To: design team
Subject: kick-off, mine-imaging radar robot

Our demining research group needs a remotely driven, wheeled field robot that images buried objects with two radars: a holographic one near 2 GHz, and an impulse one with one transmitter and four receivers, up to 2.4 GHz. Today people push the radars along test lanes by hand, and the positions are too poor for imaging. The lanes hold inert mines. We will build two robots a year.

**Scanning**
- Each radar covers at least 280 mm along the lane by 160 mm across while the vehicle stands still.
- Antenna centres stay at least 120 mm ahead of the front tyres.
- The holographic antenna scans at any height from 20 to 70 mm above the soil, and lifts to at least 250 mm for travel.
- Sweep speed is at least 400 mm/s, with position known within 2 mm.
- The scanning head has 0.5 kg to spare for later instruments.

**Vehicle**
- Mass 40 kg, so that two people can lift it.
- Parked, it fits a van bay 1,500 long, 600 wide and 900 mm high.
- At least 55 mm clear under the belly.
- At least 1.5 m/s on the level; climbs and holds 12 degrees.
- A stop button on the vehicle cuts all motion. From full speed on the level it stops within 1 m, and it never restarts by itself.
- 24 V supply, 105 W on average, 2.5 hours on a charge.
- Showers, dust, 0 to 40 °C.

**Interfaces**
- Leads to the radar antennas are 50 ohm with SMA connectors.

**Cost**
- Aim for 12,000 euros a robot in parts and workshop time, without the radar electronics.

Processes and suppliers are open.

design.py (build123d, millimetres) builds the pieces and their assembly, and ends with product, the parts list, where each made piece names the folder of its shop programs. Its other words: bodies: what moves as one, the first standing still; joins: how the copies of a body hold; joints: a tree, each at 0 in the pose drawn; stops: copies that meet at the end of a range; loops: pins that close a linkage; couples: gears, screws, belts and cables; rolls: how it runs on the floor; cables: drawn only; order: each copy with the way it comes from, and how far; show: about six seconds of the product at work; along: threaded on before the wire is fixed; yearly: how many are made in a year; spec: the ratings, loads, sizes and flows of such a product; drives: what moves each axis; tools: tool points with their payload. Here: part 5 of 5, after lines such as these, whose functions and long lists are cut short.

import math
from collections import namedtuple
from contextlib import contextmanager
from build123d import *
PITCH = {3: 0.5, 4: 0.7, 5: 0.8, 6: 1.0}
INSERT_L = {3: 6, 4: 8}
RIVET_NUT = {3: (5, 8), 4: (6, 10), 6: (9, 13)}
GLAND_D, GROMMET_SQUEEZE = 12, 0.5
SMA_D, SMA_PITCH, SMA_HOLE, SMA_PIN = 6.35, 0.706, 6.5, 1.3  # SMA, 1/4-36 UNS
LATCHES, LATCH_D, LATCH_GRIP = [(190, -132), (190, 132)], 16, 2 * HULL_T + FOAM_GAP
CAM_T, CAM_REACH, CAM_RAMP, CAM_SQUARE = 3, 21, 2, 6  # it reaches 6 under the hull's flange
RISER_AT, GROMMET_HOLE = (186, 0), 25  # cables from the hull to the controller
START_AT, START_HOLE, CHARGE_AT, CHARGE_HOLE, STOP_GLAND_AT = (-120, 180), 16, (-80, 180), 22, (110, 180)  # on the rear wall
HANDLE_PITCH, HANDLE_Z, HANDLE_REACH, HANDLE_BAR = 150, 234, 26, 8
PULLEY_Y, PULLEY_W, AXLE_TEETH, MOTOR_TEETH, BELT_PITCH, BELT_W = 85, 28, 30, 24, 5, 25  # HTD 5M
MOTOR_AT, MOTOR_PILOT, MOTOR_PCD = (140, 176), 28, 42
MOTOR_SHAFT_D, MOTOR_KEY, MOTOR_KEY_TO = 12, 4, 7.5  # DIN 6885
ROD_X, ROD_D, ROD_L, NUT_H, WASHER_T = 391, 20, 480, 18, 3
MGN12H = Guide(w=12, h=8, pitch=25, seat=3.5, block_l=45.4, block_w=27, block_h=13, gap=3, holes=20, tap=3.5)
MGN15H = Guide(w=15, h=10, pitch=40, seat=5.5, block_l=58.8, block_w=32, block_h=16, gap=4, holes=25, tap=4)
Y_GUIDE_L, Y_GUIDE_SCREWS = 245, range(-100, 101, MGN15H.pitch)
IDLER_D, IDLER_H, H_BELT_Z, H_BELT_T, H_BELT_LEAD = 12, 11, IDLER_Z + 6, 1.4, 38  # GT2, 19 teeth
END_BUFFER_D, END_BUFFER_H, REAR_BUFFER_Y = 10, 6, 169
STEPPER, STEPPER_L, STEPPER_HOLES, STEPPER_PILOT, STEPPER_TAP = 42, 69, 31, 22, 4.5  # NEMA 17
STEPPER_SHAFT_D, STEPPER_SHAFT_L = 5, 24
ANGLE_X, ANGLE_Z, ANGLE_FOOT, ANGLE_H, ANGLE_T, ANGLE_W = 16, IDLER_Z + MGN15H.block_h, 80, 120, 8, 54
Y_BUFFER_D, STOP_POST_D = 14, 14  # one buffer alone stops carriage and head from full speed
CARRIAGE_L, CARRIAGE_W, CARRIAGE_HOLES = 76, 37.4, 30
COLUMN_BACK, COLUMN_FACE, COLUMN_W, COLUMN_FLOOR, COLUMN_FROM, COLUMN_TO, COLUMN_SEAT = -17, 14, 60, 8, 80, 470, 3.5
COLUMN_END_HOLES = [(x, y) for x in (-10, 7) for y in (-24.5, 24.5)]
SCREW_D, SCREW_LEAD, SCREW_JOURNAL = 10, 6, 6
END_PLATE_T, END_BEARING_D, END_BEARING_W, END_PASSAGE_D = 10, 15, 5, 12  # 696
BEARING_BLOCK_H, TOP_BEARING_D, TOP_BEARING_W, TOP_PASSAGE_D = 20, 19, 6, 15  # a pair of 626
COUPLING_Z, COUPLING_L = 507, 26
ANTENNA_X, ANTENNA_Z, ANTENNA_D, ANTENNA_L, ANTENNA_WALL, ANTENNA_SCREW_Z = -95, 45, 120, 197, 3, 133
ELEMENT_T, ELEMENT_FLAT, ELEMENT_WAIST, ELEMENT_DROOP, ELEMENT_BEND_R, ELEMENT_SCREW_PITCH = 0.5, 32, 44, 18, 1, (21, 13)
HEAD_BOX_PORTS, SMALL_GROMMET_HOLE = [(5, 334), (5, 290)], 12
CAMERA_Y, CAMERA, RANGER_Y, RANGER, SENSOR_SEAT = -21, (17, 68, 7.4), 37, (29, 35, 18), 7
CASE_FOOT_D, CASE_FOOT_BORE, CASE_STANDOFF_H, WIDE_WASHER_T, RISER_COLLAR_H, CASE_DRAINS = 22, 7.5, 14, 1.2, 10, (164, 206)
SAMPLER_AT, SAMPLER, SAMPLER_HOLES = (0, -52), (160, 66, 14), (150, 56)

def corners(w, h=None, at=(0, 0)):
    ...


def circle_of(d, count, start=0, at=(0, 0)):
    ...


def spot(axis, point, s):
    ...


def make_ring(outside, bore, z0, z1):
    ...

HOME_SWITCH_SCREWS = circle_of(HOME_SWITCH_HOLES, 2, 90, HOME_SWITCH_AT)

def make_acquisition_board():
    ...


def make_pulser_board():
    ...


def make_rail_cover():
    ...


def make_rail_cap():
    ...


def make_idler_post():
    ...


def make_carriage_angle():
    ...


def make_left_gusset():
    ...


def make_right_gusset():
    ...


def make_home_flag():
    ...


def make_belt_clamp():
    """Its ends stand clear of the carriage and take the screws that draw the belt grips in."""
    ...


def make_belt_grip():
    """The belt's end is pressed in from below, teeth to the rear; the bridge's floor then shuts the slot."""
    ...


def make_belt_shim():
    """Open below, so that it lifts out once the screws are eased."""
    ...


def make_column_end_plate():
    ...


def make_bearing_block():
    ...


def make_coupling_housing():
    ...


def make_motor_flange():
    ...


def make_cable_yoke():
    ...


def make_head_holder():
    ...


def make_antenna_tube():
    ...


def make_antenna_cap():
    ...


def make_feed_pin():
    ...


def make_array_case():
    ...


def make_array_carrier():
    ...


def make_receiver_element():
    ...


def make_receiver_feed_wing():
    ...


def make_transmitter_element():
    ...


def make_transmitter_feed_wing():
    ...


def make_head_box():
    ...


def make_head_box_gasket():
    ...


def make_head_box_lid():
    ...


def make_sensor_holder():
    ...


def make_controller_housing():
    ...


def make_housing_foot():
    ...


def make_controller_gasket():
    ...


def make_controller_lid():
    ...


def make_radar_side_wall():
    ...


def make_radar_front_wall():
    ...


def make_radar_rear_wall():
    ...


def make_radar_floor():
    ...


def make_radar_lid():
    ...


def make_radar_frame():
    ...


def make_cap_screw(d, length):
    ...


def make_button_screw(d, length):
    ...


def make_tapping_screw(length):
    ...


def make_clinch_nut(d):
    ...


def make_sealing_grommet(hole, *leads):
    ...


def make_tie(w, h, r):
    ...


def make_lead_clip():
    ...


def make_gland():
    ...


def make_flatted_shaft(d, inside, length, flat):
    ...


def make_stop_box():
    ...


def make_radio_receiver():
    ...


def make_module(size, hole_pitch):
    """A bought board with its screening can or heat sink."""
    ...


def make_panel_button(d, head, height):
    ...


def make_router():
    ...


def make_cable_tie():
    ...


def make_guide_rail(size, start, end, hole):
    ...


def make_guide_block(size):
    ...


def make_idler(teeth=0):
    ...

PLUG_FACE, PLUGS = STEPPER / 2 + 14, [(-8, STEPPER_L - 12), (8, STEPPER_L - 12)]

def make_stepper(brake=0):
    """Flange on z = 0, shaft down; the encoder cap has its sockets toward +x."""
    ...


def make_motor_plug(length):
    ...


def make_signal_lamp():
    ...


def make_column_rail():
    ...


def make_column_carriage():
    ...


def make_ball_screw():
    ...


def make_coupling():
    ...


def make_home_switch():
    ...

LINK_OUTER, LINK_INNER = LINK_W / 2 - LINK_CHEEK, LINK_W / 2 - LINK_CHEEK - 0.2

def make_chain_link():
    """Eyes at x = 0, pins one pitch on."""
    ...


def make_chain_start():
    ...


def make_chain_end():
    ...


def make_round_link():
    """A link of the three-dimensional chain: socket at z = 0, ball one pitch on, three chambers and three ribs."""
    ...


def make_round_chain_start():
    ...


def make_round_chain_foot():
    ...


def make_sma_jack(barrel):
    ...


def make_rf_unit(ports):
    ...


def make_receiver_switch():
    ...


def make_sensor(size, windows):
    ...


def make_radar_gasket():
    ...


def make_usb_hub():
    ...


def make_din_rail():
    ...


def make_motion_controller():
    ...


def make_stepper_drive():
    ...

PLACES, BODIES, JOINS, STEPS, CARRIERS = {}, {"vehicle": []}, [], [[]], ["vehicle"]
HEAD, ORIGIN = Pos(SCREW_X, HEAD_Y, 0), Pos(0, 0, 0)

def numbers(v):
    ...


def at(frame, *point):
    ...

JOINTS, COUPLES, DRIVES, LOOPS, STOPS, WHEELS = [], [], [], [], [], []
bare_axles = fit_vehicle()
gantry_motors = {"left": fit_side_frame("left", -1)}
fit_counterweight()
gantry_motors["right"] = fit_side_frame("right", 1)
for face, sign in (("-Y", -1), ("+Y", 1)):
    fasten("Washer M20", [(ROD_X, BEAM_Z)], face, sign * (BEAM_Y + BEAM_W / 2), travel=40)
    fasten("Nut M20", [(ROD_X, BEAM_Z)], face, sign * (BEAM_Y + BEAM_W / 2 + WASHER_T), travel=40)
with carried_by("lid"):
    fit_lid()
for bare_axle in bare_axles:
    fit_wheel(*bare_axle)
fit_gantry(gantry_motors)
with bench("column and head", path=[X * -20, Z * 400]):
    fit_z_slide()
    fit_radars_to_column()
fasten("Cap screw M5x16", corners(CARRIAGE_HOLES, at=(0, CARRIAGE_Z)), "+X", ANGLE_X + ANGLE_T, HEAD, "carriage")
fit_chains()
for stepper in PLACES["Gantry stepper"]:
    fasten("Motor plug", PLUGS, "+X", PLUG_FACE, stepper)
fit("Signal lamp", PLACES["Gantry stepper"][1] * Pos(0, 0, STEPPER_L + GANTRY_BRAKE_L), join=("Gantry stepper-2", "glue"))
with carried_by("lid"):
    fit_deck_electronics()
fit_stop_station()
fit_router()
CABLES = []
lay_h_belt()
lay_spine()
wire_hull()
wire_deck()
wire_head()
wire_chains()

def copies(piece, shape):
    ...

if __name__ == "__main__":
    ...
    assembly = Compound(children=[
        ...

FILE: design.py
        *copies("Y buffer", make_ring(Y_BUFFER_D, 0, -END_BUFFER_H, 0)),  # Y buffer
        *copies("Y guide block", make_guide_block(MGN15H)),  # Y guide block
        *copies("Y guide rail", make_guide_rail(MGN15H, -Y_GUIDE_L / 2, Y_GUIDE_L / 2, Y_GUIDE_SCREWS[0])),  # Y guide rail
        *copies("Carriage angle", make_carriage_angle()),  # Carriage angle
        *copies("Left gusset", make_left_gusset()),  # Left gusset
        *copies("Right gusset", make_right_gusset()),  # Right gusset
        *copies("Clinch nut M3", make_clinch_nut(3)),  # Clinch nut M3
        *copies("Home flag", make_home_flag()),  # Home flag
        *copies("Belt clamp", make_belt_clamp()),  # Belt clamp
        *copies("Belt grip", make_belt_grip()),  # Belt grip
        *copies("Belt shim", make_belt_shim()),  # Belt shim
        *copies("Button screw M3x6", make_button_screw(3, 6)),  # Button screw M3x6
        *copies("Tapping screw 2.9x16", make_tapping_screw(16)),  # Tapping screw 2.9x16
        *copies("Spring washer M3", make_ring(5.6, 3.1, 0, 1)),  # Spring washer M3
        *copies("Idler post", make_idler_post()),  # Idler post
        *copies("Toothed idler", make_idler(H_BELT_LEAD // 2)),  # Toothed idler
        *copies("Toothed idler sleeve", make_ring(7, 4.1, 0, IDLER_H)),  # Toothed idler sleeve
        *copies("Cap screw M4x40", make_cap_screw(4, 40)),  # Cap screw M4x40
        *copies("Cap screw M4x20", make_cap_screw(4, 20)),  # Cap screw M4x20
        *copies("Idler", make_idler()),  # Idler
        *copies("Idler sleeve", make_ring(7, 4.1, 0, IDLER_H)),  # Idler sleeve
        *copies("Rail cover", make_rail_cover()),  # Rail cover
        *copies("Rail cap", make_rail_cap()),  # Rail cap
        *copies("Button screw M3x10", make_button_screw(3, 10)),  # Button screw M3x10
        *copies("Column carriage", make_column_carriage()),  # Column carriage
        *copies("Ball screw", make_ball_screw()),  # Ball screw
        *copies("Column rail", make_column_rail()),  # Column rail
        *copies("Column end plate", make_column_end_plate()),  # Column end plate
        *copies("Bearing 696 inner", make_ring(8.9, SCREW_JOURNAL, 0, END_BEARING_W)),  # Bearing 696 inner
        *copies("Bearing 696 outer", make_ring(END_BEARING_D, 9, 0, END_BEARING_W)),  # Bearing 696 outer
        *copies("Buffer", make_ring(8, 0, -3, 0)),  # Buffer
        *copies("Bearing block", make_bearing_block()),  # Bearing block
        *copies("Bearing 626 inner", make_ring(10.2, SCREW_JOURNAL, 0, TOP_BEARING_W)),  # Bearing 626 inner
        *copies("Bearing 626 outer", make_ring(TOP_BEARING_D, 10.3, 0, TOP_BEARING_W)),  # Bearing 626 outer
        *copies("Coupling housing", make_coupling_housing()),  # Coupling housing
        *copies("Cap screw M4x55", make_cap_screw(4, 55)),  # Cap screw M4x55
        *copies("Coupling", make_coupling()),  # Coupling
        *copies("Motor flange", make_motor_flange()),  # Motor flange
        *copies("Cap screw M3x14", make_cap_screw(3, 14)),  # Cap screw M3x14
        *copies("Column stepper", make_stepper()),  # Column stepper
        *copies("Column stepper shaft", make_flatted_shaft(STEPPER_SHAFT_D, 30, STEPPER_SHAFT_L, 0.5)),  # Column stepper shaft
        *copies("Short plug", make_motor_plug(14)),  # Short plug
        *copies("Home switch", make_home_switch()),  # Home switch
        *copies("Head holder", make_head_holder()),  # Head holder
        *copies("Insert M4", make_ring(5, 4, -INSERT_L[4], 0)),  # Insert M4
        *copies("Antenna tube", make_antenna_tube()),  # Antenna tube
        *copies("Antenna cap", make_antenna_cap()),  # Antenna cap
        *copies("SMA jack", make_sma_jack(6)),  # SMA jack
        *copies("Feed pin", make_feed_pin()),  # Feed pin
        *copies("Cap screw M4x10", make_cap_screw(4, 10)),  # Cap screw M4x10
        *copies("Sensor holder", make_sensor_holder()),  # Sensor holder
        *copies("Depth camera", make_sensor(CAMERA, (-20, -8))),  # Depth camera
        *copies("Rangefinder", make_sensor(RANGER, (-8, 8))),  # Rangefinder
        *copies("Array case", make_array_case()),  # Array case
        *copies("Button screw M4x12", make_button_screw(4, 12)),  # Button screw M4x12
        *copies("Array carrier", make_array_carrier()),  # Array carrier
        *copies("Tapping screw 2.9x9.5", make_tapping_screw(9.5)),  # Tapping screw 2.9x9.5
        *copies("Receiver element", make_receiver_element()),  # Receiver element
        *copies("SMA solder jack", make_sma_jack(ELEMENT_T + 0.3)),  # SMA solder jack
        *copies("Transmitter element", make_transmitter_element()),  # Transmitter element
        *copies("Receiver feed wing", make_receiver_feed_wing()),  # Receiver feed wing
        *copies("Transmitter feed wing", make_transmitter_feed_wing()),  # Transmitter feed wing
        *copies("Head box", make_head_box()),  # Head box
        *copies("Insert M3", make_ring(4, 3, -INSERT_L[3], 0)),  # Insert M3
        *copies("Grommet 12", make_sealing_grommet(SMALL_GROMMET_HOLE, (2.6, corners(3.2)))),  # Grommet 12
        *copies("Twin grommet", make_sealing_grommet(SMALL_GROMMET_HOLE, (3.5, circle_of(4, 2)))),  # Twin grommet
        *copies("Acquisition board", make_acquisition_board()),  # Acquisition board
        *copies("Circulator", make_rf_unit(3)),  # Circulator
        *copies("Demodulator", make_rf_unit(4)),  # Demodulator
        *copies("Directional coupler", make_rf_unit(3)),  # Directional coupler
        *copies("Oscillator", make_rf_unit(2)),  # Oscillator
        *copies("USB hub", make_usb_hub()),  # USB hub
        *copies("Head box gasket", make_head_box_gasket()),  # Head box gasket
        *copies("Head box lid", make_head_box_lid()),  # Head box lid
        *copies("Cap screw M5x16", make_cap_screw(5, 16)),  # Cap screw M5x16
        *copies("Cable yoke", make_cable_yoke()),  # Cable yoke
        *copies("Chain start", make_chain_start()),  # Chain start
        *copies("Chain end", make_chain_end()),  # Chain end
        *copies("Round chain start", make_round_chain_start()),  # Round chain start
        *copies("Round chain foot", make_round_chain_foot()),  # Round chain foot
        *copies("Lead clip", make_lead_clip()),  # Lead clip
        *copies("Chain tie", make_tie(27, 2 * LINK_INNER, 0.1)),  # Chain tie
        *copies("Chain link", make_chain_link()),  # Chain link
        *copies("Round link", make_round_link()),  # Round link
        *copies("Motor plug", make_motor_plug(42)),  # Motor plug
        *copies("Signal lamp", make_signal_lamp()),  # Signal lamp
        *copies("Controller housing", make_controller_housing()),  # Controller housing
        *copies("Housing foot", make_housing_foot()),  # Housing foot
        *copies("Wide washer M5", make_ring(15, 5.3, 0, WIDE_WASHER_T)),  # Wide washer M5
        *copies("Cable entry", make_sealing_grommet(GROMMET_HOLE, (5, corners(7)), (2, [(0, -8)]))),  # Cable entry
        *copies("DIN rail", make_din_rail()),  # DIN rail
        *copies("Motion controller", make_motion_controller()),  # Motion controller
        *copies("Stepper drive", make_stepper_drive()),  # Stepper drive
        *copies("Controller lid", make_controller_lid()),  # Controller lid
        *copies("Controller gasket", make_controller_gasket()),  # Controller gasket
        *copies("Radar floor", make_radar_floor()),  # Radar floor
        *copies("Radar side wall", make_radar_side_wall()),  # Radar side wall
        *copies("Radar front wall", make_radar_front_wall()),  # Radar front wall
        *copies("Radar rear wall", make_radar_rear_wall()),  # Radar rear wall
        *copies("Cable gland", make_gland()),  # Cable gland
        *copies("Sampling receiver", make_module(SAMPLER, SAMPLER_HOLES)),  # Sampling receiver
        *copies("Pulser board", make_pulser_board()),  # Pulser board
        *copies("Radar lid", make_radar_lid()),  # Radar lid
        *copies("Radar gasket", make_radar_gasket()),  # Radar gasket
        *copies("Receiver switch", make_receiver_switch()),  # Receiver switch
        *copies("Radar frame", make_radar_frame()),  # Radar frame
        *copies("Stop box", make_stop_box()),  # Stop box
        *copies("Stop button", make_panel_button(22, 40, 24)),  # Stop button
        *copies("Radio stop receiver", make_radio_receiver()),  # Radio stop receiver
        *copies("Router", make_router()),  # Router
        *copies("Cable tie", make_cable_tie()),  # Cable tie
        *copies("Lead tie", make_tie(14.4, 2.6, 1.2)),  # Lead tie
    ])


def made(material, finish, *names):
    return {name: {"folder": name.lower().replace(" ", "_"), "material": material, "finish": finish} for name in names}


def bought(what, material, finish, grams, **more):
    return {"bought": what, "material": material, "finish": finish, "grams": grams, **more}


def threads(d, points, axis, a, b, pitch=None, male=False):
    return [{"male": male, "d": d, "pitch": pitch or PITCH[d], "from": spot(axis, p, a), "to": spot(axis, p, b)} for p in points]


def block_threads(size):
    return threads(3, corners(size.holes), "Z", size.block_h, size.block_h - size.tap)


def stud(d, pitch, a, b):
    return threads(d, [(0, 0)], "Z", a, b, pitch, True)


BLACK, SILVER, BLUE = "black plastic", "aluminium", "#3f74a8 paint"
STEPPER_THREADS = threads(12, PLUGS, "X", PLUG_FACE, PLUG_FACE - 8, 1) + threads(3, corners(STEPPER_HOLES), "Z", 0, STEPPER_TAP)
GEARMOTOR = "geared DC motor 24 V 250 W, 16:1, with quadrature encoder and spring-applied brake 0.25 N m"
GANTRY_STEPPER = "stepper motor NEMA 17, 24 V 1.8 A 0.5 N m, with encoder and spring-applied brake 0.25 N m, 5 W, with release lever"
COLUMN_STEPPER = "stepper motor NEMA 17, 24 V 1.4 A 0.25 N m, with encoder and spring-applied brake"
Z_SLIDE = "ball screw guide actuator size 33, stroke 300, screw 10 x 6, without end housings"
X_GUIDE, Y_GUIDE = "linear ball guide MGN12H, rail 380", "linear ball guide MGN15H, rail 245"
IDLER = "belt idler 12 x 7 with ball bearings, bore 4"
TOOTHED_IDLER = "belt idler GT2, 19 teeth, with ball bearings, bore 4"
HINGE, LATCH = "corner hinge 36 wide", "quarter-turn cam latch 16 with hexagon socket, detent and seal, grip 8"
STAY = "telescopic lid stay, self-locking, 171 closed, stroke 111, with pivot posts"
CHAIN = "energy chain 30 x 25, pitch 43, 21 links with end brackets"
ROLLER = "eccentric tension roller 32 x 25 with ball bearings, throw 5"
STOP_STATION = "emergency stop station IP66, 40 mm mushroom button, latching, 24 V 3 A"

PIECES = {
    **made("aluminium 5052-H32", "black paint", "Hull tub", "Left hull side", "Right hull side", "Lid", "Deck plate"),
    **made("aluminium 5052-H32", "#e8b010 paint", "Fender"),
    **made("aluminium 5052-H32", SILVER, "Tray", "Battery strap", "Motor plate", "Left gusset", "Right gusset", "Radar floor", "Radar lid",
           "Radar frame", "Rail cover", "Belt shim"),
    **made("foam", "black rubber", "Lid gasket", "Riser seal", "Battery pad", "Controller gasket", "Head box gasket"),
    **made("galvanised steel DX51D", "zinc steel", "Home flag"),
    **made("FR4", "green plastic", "Power board", "Acquisition board", "Pulser board"),
    **made("aluminium 6061-T6", SILVER, "Bearing housing", "Axle spacer", "Motor post", "Motor block", "Idler post", "Carriage angle",
           "Bearing block", "Coupling housing", "Radar side wall", "Radar front wall", "Radar rear wall", "Rail base", "Foot clamp", "Bridge",
           "Roller post", "Bracket sleeve", "Motor flange", "Housing foot", "Stop post"),
    **made("aluminium 6061-T6", "black anodised aluminium", "Wheel hub", "Column end plate"),
    **made("aluminium 6061-T6", BLUE, "Antenna tube", "Antenna cap"),
    **made("aluminium 6063-T6", SILVER, "Left beam", "Right beam"),
    **made("stainless steel 303", "stainless steel", "Axle", "Drive shaft"),
    **made("stainless steel 304", "stainless steel", "End washer"),
    **made("cast iron", "#202226 paint", "Weight plate"),
    **made("brass C360", "brass", "Feed pin"),
    **made("brass C260", "brass", "Receiver element", "Transmitter element", "Receiver feed wing", "Transmitter feed wing"),
    **made("PA12", BLACK, "Rim half", "Belt clamp", "Belt grip", "Cable yoke", "Head holder", "Sensor holder"),
    **made("PA12", "#5f7fb8 plastic", "Side bracket"),
    **made("PETG", BLACK, "Array case", "Head box", "Head box lid", "Controller housing", "Controller lid"),
    **made("PETG", "#d9d59a plastic", "Array carrier"),
    **made("PETG", "#c8cacc plastic", "Rail cap"),
    **made("PA12", "#1c54b0 plastic", "Window cover"),
    **{name: {"bought": f"{standard} {name.split()[-1]}"} for name in PLACES for kind, standard in (
        ("Cap screw", "ISO4762"), ("Button screw", "ISO7380"), ("Set screw", "ISO4026"), ("Tapping screw", "TAPPING"), ("Clinch nut", "CLINCH"),
        ("Standoff", "STANDOFF"), ("Stud", "STUD"), ("Lock nut", "ISO10511"), ("Nut", "ISO4032"), ("Washer", "ISO7089")) if name.startswith(kind)},
    **{f"Bearing {size} {ring}": {"bought": f"BEARING {size}"} for size in (6002, 688, 696, 626) for ring in ("inner", "outer")},
    "Thin nut M6": {"bought": "ISO4035 M6x0.75"},
    "Insert M3": {"bought": "INSERT M3x6"},
    "Insert M4": {"bought": "INSERT M4x8"},
    "Threaded rod": {"bought": f"ROD M{ROD_D}x{ROD_L}"},
    "Buffer": {"bought": "FOOT 8x3"},
    "End buffer": {"bought": f"FOOT {END_BUFFER_D}x{END_BUFFER_H}"},
    "Y buffer": {"bought": f"FOOT {Y_BUFFER_D}x{END_BUFFER_H}"},
    "Button screw M3x6": {"bought": "ISO7380 M3x6", "finish": "stainless steel"},
    "Cable gland": {"bought": "GLAND M12"},
    **{f"Rivet nut M{d}": bought(f"flush rivet nut M{d}", "steel", "zinc steel", grams, threads=threads(d, [(0, 0)], "Z", 0, -RIVET_NUT[d][1]))
       for d, grams in ((3, 0.8), (4, 1.4), (6, 4))},
    "Latch body": bought(LATCH, "zinc", "black paint", 10, threads=stud(LATCH_D, 1, 0, -7)),
    "Latch spindle": bought(LATCH, "zinc", "black paint", 5, threads=threads(4, [(0, 0)], "Z", 0.1 - LATCH_GRIP - CAM_T, 9.1 - LATCH_GRIP - CAM_T)),
    "Latch cam": bought("flat cam 21 long for a quarter-turn latch, square 6", "steel", "zinc steel", 7),
    "Stay tube": bought(STAY, "steel", "zinc steel", 45),
    "Stay rod": bought(STAY, "steel", "zinc steel", 28),
    "Hull pivot": bought(STAY, "steel", "zinc steel", 14, threads=threads(4, [(0, 0)], "Z", 0, 7.5)),
    "Tray pivot": bought(STAY, "steel", "zinc steel", 6, threads=threads(4, [(0, 0)], "Z", 0, 7.5)),
    "Lock washer M6": bought("spring lock washer DIN 7980 M6", "spring steel", "steel", 0.6),
    "Spring washer M3": bought("spring washer DIN 7980 M3", "spring steel", "steel", 0.1),
    "Cable entry": bought("five-way cable entry grommet for a 25 hole", "rubber", "black rubber", 3),
    "Lead tie": bought("cable tie 2.5 x 100", "PA6", "white plastic", 0.2, flexible=True),
    "Chain tie": bought("cable tie 2.5 x 150", "PA6", BLACK, 0.4, flexible=True),
    "Lead clip": bought("flat cable clip with adhesive base", "PA6", "white plastic", 2),
    "Key": bought("parallel key DIN 6885 A 5x5x25", "steel", "steel", 4.7),
    "Hub key": bought("parallel key DIN 6885 A 5x5x36", "steel", "steel", 6.9),
    "Wide washer M5": bought("wide washer ISO 7093 M5", "steel", "zinc steel", 1.5),
    "SMA nut": bought("SMA panel nut 1/4-36 UNS", "brass", "brass", 0.4, threads=threads(SMA_D, [(0, 0)], "Z", 0, 2, SMA_PITCH)),
    "Antenna seal": bought("sealing washer 1/4 in, 12 x 1", "rubber EPDM", "black rubber", 0.1),
    "Radar gasket": bought("conductive silicone gasket 235 x 220, 6 wide, 1 thick, cut to order", "rubber", "black rubber", 9),
    "Circlip": bought("internal circlip DIN 472 32x1.2", "spring steel", "blackened steel", 2.5, flexible=True),
    "Grommet 25": bought("cable grommet for a 25 hole", "rubber", "black rubber", 2),
    "Grommet 12": bought("four-way sealing grommet for a 12 hole", "rubber", "black rubber", 0.7),
    "Twin grommet": bought("two-way sealing grommet for a 12 hole", "rubber", "black rubber", 0.7),
    "Handle": bought("bow handle, 150 between holes, M4", "aluminium", "black anodised aluminium", 32,
                     threads=threads(4, circle_of(HANDLE_PITCH, 2), "Z", 0, 10)),
    "Cable tie": bought("cable tie 4.8 x 250", "PA6", BLACK, 1.5, flexible=True),
    "Beam plug": bought("tube plug 50 x 30", "LDPE", BLACK, 6),
    "Hinge wall leaf": bought(HINGE, "stainless steel", "blackened steel", 20),
    "Hinge lid leaf": bought(HINGE, "stainless steel", "blackened steel", 24),
    "Tyre": bought("foam-filled tyre 196 x 50", "rubber", "black rubber", 620),
    "Axle pulley": bought("timing pulley HTD 5M, 30 teeth, 25 wide, bore 15 with keyway", "aluminium 7075-T6", SILVER, 110),
    "Motor pulley": bought("timing pulley HTD 5M, 24 teeth, 25 wide, bore 12 with keyway", "aluminium 7075-T6", SILVER, 80,
                           threads=threads(4, [(0, PULLEY_W + 5)], "X", 14, MOTOR_KEY_TO + 0.3)),
    "Wheel belt": bought("timing belt HTD 780-5M-25, polyurethane with steel cords", "TPU", "black rubber", 90),
    "Tension roller": bought(ROLLER, "aluminium", SILVER, 40),
    "Roller hub": bought(ROLLER, "steel", "steel", 85),
    "Gearmotor": bought(GEARMOTOR, "steel", "blackened steel", 1770, threads=threads(5, circle_of(MOTOR_PCD, 4, 45), "Z", 0, -10)),
    "Gearmotor shaft": bought(GEARMOTOR, "steel", "steel", 50),
    "Battery": bought("lithium-ion battery pack 25.9 V 388 Wh, 60 A peak, with protection circuit, thermistor and charging input", "ABS", "#2a3f66 plastic", 2400),
    "Wheel driver": bought("dual DC motor driver 24 V 2 x 30 A with encoder and enable inputs", "aluminium", "black anodised aluminium", 130),
    "Converter": bought("DC-DC converter 24 V to 12 V 10 A", "aluminium", SILVER, 220),
    "Computer": bought("mini-ITX computer 12 V 25 W with Wi-Fi, Bluetooth, GPS receiver and inertial sensor", "FR4", "green plastic", 520),
    "Stop button": bought(STOP_STATION, "PA6", "#c0281e plastic", 35),
    "Stop box": bought(STOP_STATION, "PC", "#e8b010 plastic", 70),
    "Radio stop receiver": bought("radio emergency stop 2.4 GHz, IP65 receiver 24 V 2 W whose contacts open when the signal fails, with hand-held sender",
                                  "PC", BLACK, 120),
    "Keypad": bought("membrane keypad 24 V 0.1 A, three keys and three lamps, self-adhesive", "PET", "#3f7f8c plastic", 5),
    "Contactor": bought("sealed DC contactor 48 V 80 A, coil 24 V 3 W", "PA6", BLACK, 110),
    "Main fuse": bought("MAXI blade fuse 32 V 60 A in a covered holder", "PA6", BLACK, 30),
    "Charge socket": bought("charging socket 22 mm, 30 V 10 A, keyed, with sealing cap", "PA6", BLACK, 18, threads=stud(CHARGE_HOLE, 1, 0, -12)),
    "Panel nut M12": bought("gland nut M12x1.5", "PA6", BLACK, 0.7, threads=threads(GLAND_D, [(0, 0)], "Z", 0, 4, 1.5)),
    "Panel nut M22": bought("panel nut M22x1", "brass", "steel", 3.5, threads=threads(CHARGE_HOLE, [(0, 0)], "Z", 0, 3, 1)),
    "Start button": bought("latching power switch 16 mm, 24 V 5 A", "stainless steel", "stainless steel", 15, threads=stud(START_HOLE, 1, 0, -12)),
    "Panel nut M16": bought("panel nut M16x1", "brass", "steel", 3, threads=threads(START_HOLE, [(0, 0)], "Z", 0, 3, 1)),
    "Whip antenna": bought("Wi-Fi whip antenna 2.4 GHz, bulkhead mount", "TPE", BLACK, 20, threads=stud(SMA_D, SMA_PITCH, 0, -9)),
    "GPS antenna": bought("GPS puck antenna, stud mount", "ABS", BLACK, 50, threads=stud(SMA_D, SMA_PITCH, 0, -9)),
    "Router": bought("Wi-Fi router 12 V 6 W with Ethernet ports", "ABS", BLACK, 260),
    "X guide rail": bought(X_GUIDE, "stainless steel", "steel", 247),
    "X guide block": bought(X_GUIDE, "stainless steel", "steel", 54, threads=block_threads(MGN12H)),
    "Y guide rail": bought(Y_GUIDE, "stainless steel", "steel", 260),
    "Y guide block": bought(Y_GUIDE, "stainless steel", "steel", 92, threads=block_threads(MGN15H)),
    "Idler": bought(IDLER, "aluminium", SILVER, 4),
    "Idler sleeve": bought(IDLER, "steel", "steel", 2),
    "Toothed idler": bought(TOOTHED_IDLER, "aluminium", SILVER, 3),
    "Toothed idler sleeve": bought(TOOTHED_IDLER, "steel", "steel", 2),
    "Gantry pulley": bought("timing pulley GT2, 19 teeth, bore 8", "aluminium", SILVER, 5, threads=threads(3, [(0, 13)], "X", 8, 4)),
    "Gantry stepper": bought(GANTRY_STEPPER, "aluminium", SILVER, 592, threads=STEPPER_THREADS),
    "Gantry stepper shaft": bought(GANTRY_STEPPER, "steel", "steel", 8),
    "Column stepper": bought(COLUMN_STEPPER, "aluminium", SILVER, 452, threads=STEPPER_THREADS),
    "Column stepper shaft": bought(COLUMN_STEPPER, "steel", "steel", 8),
    "Motor plug": bought("M12 plug, keyed, moulded", "TPU", BLACK, 12, threads=stud(12, 1, 0, -7)),
    "Short plug": bought("M12 plug, keyed, short", "TPU", BLACK, 8, threads=stud(12, 1, 0, -7)),
    "Signal lamp": bought("LED signal lamp 24 V 1 W with adhesive base", "PC", "#f6dcd4 plastic", 25),
    "Column rail": bought(Z_SLIDE, "steel", "blackened steel", 2300, threads=[
        *threads(4, COLUMN_END_HOLES, "Z", COLUMN_FROM, COLUMN_FROM + 10), *threads(4, COLUMN_END_HOLES, "Z", COLUMN_TO, COLUMN_TO - 10),
        *threads(3, HOME_SWITCH_SCREWS, "Y", COLUMN_W / 2, COLUMN_W / 2 - 7)]),
    "Column carriage": bought(Z_SLIDE, "steel", "steel", 310, threads=threads(5, corners(CARRIAGE_HOLES), "X", ANGLE_X, ANGLE_X - 10)),
    "Ball screw": bought(Z_SLIDE, "steel", "steel", 240, threads=stud(SCREW_JOURNAL, 0.75, COLUMN_TO + BEARING_BLOCK_H + 6, COLUMN_TO + BEARING_BLOCK_H - 1)),
    "Coupling": bought("flexible shaft coupling 16 x 26, bores 5", "aluminium", SILVER, 12, threads=threads(3, [(0, 5), (0, COUPLING_L - 5)], "X", 8, 2.5)),
    "Home switch": bought("inductive proximity sensor 24 V, flat, side sensing, range 2.5", "PBT", BLACK, 8),
    "Chain link": bought(CHAIN, "PA6", BLACK, 8),
    "Chain start": bought(CHAIN, "PA6", BLACK, 8),
    "Chain end": bought(CHAIN, "PA6", BLACK, 8),
    "Round link": bought("three-dimensional energy chain 34, 18 links", "PA6", BLACK, 6),
    "Round chain start": bought("ball fitting for a three-dimensional energy chain 34", "PA6", BLACK, 4),
    "Round chain foot": bought("socket fitting for a three-dimensional energy chain 34", "PA6", BLACK, 8),
    "SMA jack": bought("SMA bulkhead connector 50 ohm, with its plug", "brass", "brass", 4, threads=stud(SMA_D, SMA_PITCH, 0, -6)),
    "SMA solder jack": bought("SMA connector 50 ohm, solder-in, with its right-angle plug and ferrite sleeve balun", "brass", "brass", 4),
    "USB hub": bought("USB 2.0 hub, 4 ports, 5 V, with adhesive pad", "ABS", BLACK, 9),
    "Oscillator": bought("voltage-controlled oscillator 1.7 to 2.2 GHz, 5 V, tuned by 0 to 4 V, SMA", "aluminium", SILVER, 25),
    "Directional coupler": bought("directional coupler 2 GHz, SMA", "aluminium", SILVER, 25),
    "Circulator": bought("circulator 2 GHz, SMA", "aluminium", SILVER, 35),
    "Demodulator": bought("I/Q demodulator 2 GHz, SMA", "aluminium", SILVER, 25),
    "Receiver switch": bought("SP4T coaxial selector 0 to 3 GHz, SMA", "aluminium", "steel", 45),
    "Sampling receiver": bought("sampling receiver 0 to 2.4 GHz with Ethernet, 12 V 6 W", "aluminium", SILVER, 260),
    "Depth camera": bought("time-of-flight depth camera 224 x 171, USB 5 V", "ABS", BLACK, 8, threads=threads(3, [(0, 0)], "Z", 0, -5)),
    "Rangefinder": bought("optical rangefinder 5 V, RS-232, with USB adapter lead", "ABS", BLACK, 10, threads=threads(3, [(0, 0)], "Z", 0, -5)),
    "DIN rail": bought("DIN rail 35 x 7.5 x 206", "steel", "zinc steel", 70),
    "Motion controller": bought("motion controller 24 V 5 W with Ethernet, for DIN rail", "PC", "#e4e4e0 plastic", 270),

    "Stepper drive": bought("closed-loop stepper driver 24 V 3 A with brake output, for DIN rail", "PC", "#9a9ea2 plastic", 120),
}

product = {
    "name": "Mine-imaging radar robot",
    "yearly": 2,
    "pieces": PIECES,
    "bodies": BODIES,
    "joins": JOINS,
    "joints": JOINTS,
    "stops": STOPS,
    "loops": LOOPS,
    "couples": COUPLES,
    "drives": DRIVES,
    "rolls": {"along": [-1, 0, 0], "wheels": WHEELS},
    "tools": [{"on": "Antenna tube-1", "at": numbers(at(HEAD, ANTENNA_X, 0, ANTENNA_Z)), "payload_kg": 0.5}],  # beyond both radars
    # Rails, all from the 25.9 V battery behind the 60 A main fuse; the charge socket feeds the pack's own protected input:
    #   DRIVE 24 V 80 A, behind the contactor: wheel driver (13 A a motor, 27 A for a second; red lead, 2 x 6 mm2)
    #   SCANNER 24 V 7.5 A, behind fuse F3 and relay K1 of the power board: the three stepper drives (5 A at most, and 0.6 A for the brakes)
    #   ON 24 V 5 A, behind fuse F2 and the start button: converter, motion controller, stop button and radio stop
    #   RUN 24 V 0.7 A, through the stop button, the radio stop and K1's holding contact: contactor coil, both wheel brakes, the wheel driver's enable
    #     input (which it reports to the computer) and the motion controller's stop input
    #   12 V 5 A, from the converter behind fuse F4: computer, router, pulser board and sampling receiver; 5 V by USB: head box, camera, rangefinder
    # Stop button, radio stop, a blown fuse or a flat battery drops RUN: wheels and scanner lose their supplies, and all five spring brakes close.
    # Nothing starts again until the keypad's reset key pulls K1 in; its lamps show ON, stop released and RUN, and its other two keys are spare.
    # Wheel motors and encoders: wheel driver (black and grey leads), which the computer commands by USB. Wheel brakes: a lead each to the power board.
    # Gantry motors and column motor, with their brakes and encoders: a stepper drive each, two grey leads with M12 plugs.
    # Home switch: acquisition board, then the control lead to the motion controller, which also sends the sampling trigger and lights the lamp.
    # Array: four blue coaxial leads to the receiver switch and one from the pulser. Holographic antenna: coaxial lead to the circulator.
    # The receiver switch takes its supply and its channel code over one coaxial lead from the sampling receiver.
    # Ethernet: sampling receiver - motion controller - computer - router. Wi-Fi and GPS antennas: coaxial leads to the computer.
    "cables": CABLES,
    "order": STEPS[0],
    "show": [
        {"move": {"scan z": 270}, "seconds": 1.5},
        {"move": {"roll": 300}, "seconds": 1.2},
        {"move": {"scan z": 32}, "seconds": 1.2},
        *[{"move": {"scan x": x, "scan y": y, "lid": 0}, "seconds": seconds}
          for x, y, seconds in ((-130, 0, 0.6), (-130, 50, 0.3), (40, 50, 0.6), (40, 100, 0.3), (-130, 100, 0.6))],
        {"move": {"scan x": 0, "scan y": 0, "scan z": 0, "lid": 0}, "seconds": 0.8},
    ],
    "spec": {"grams": 40000, "volts": 24, "watts": 105, "run_hours": 2.5},
}
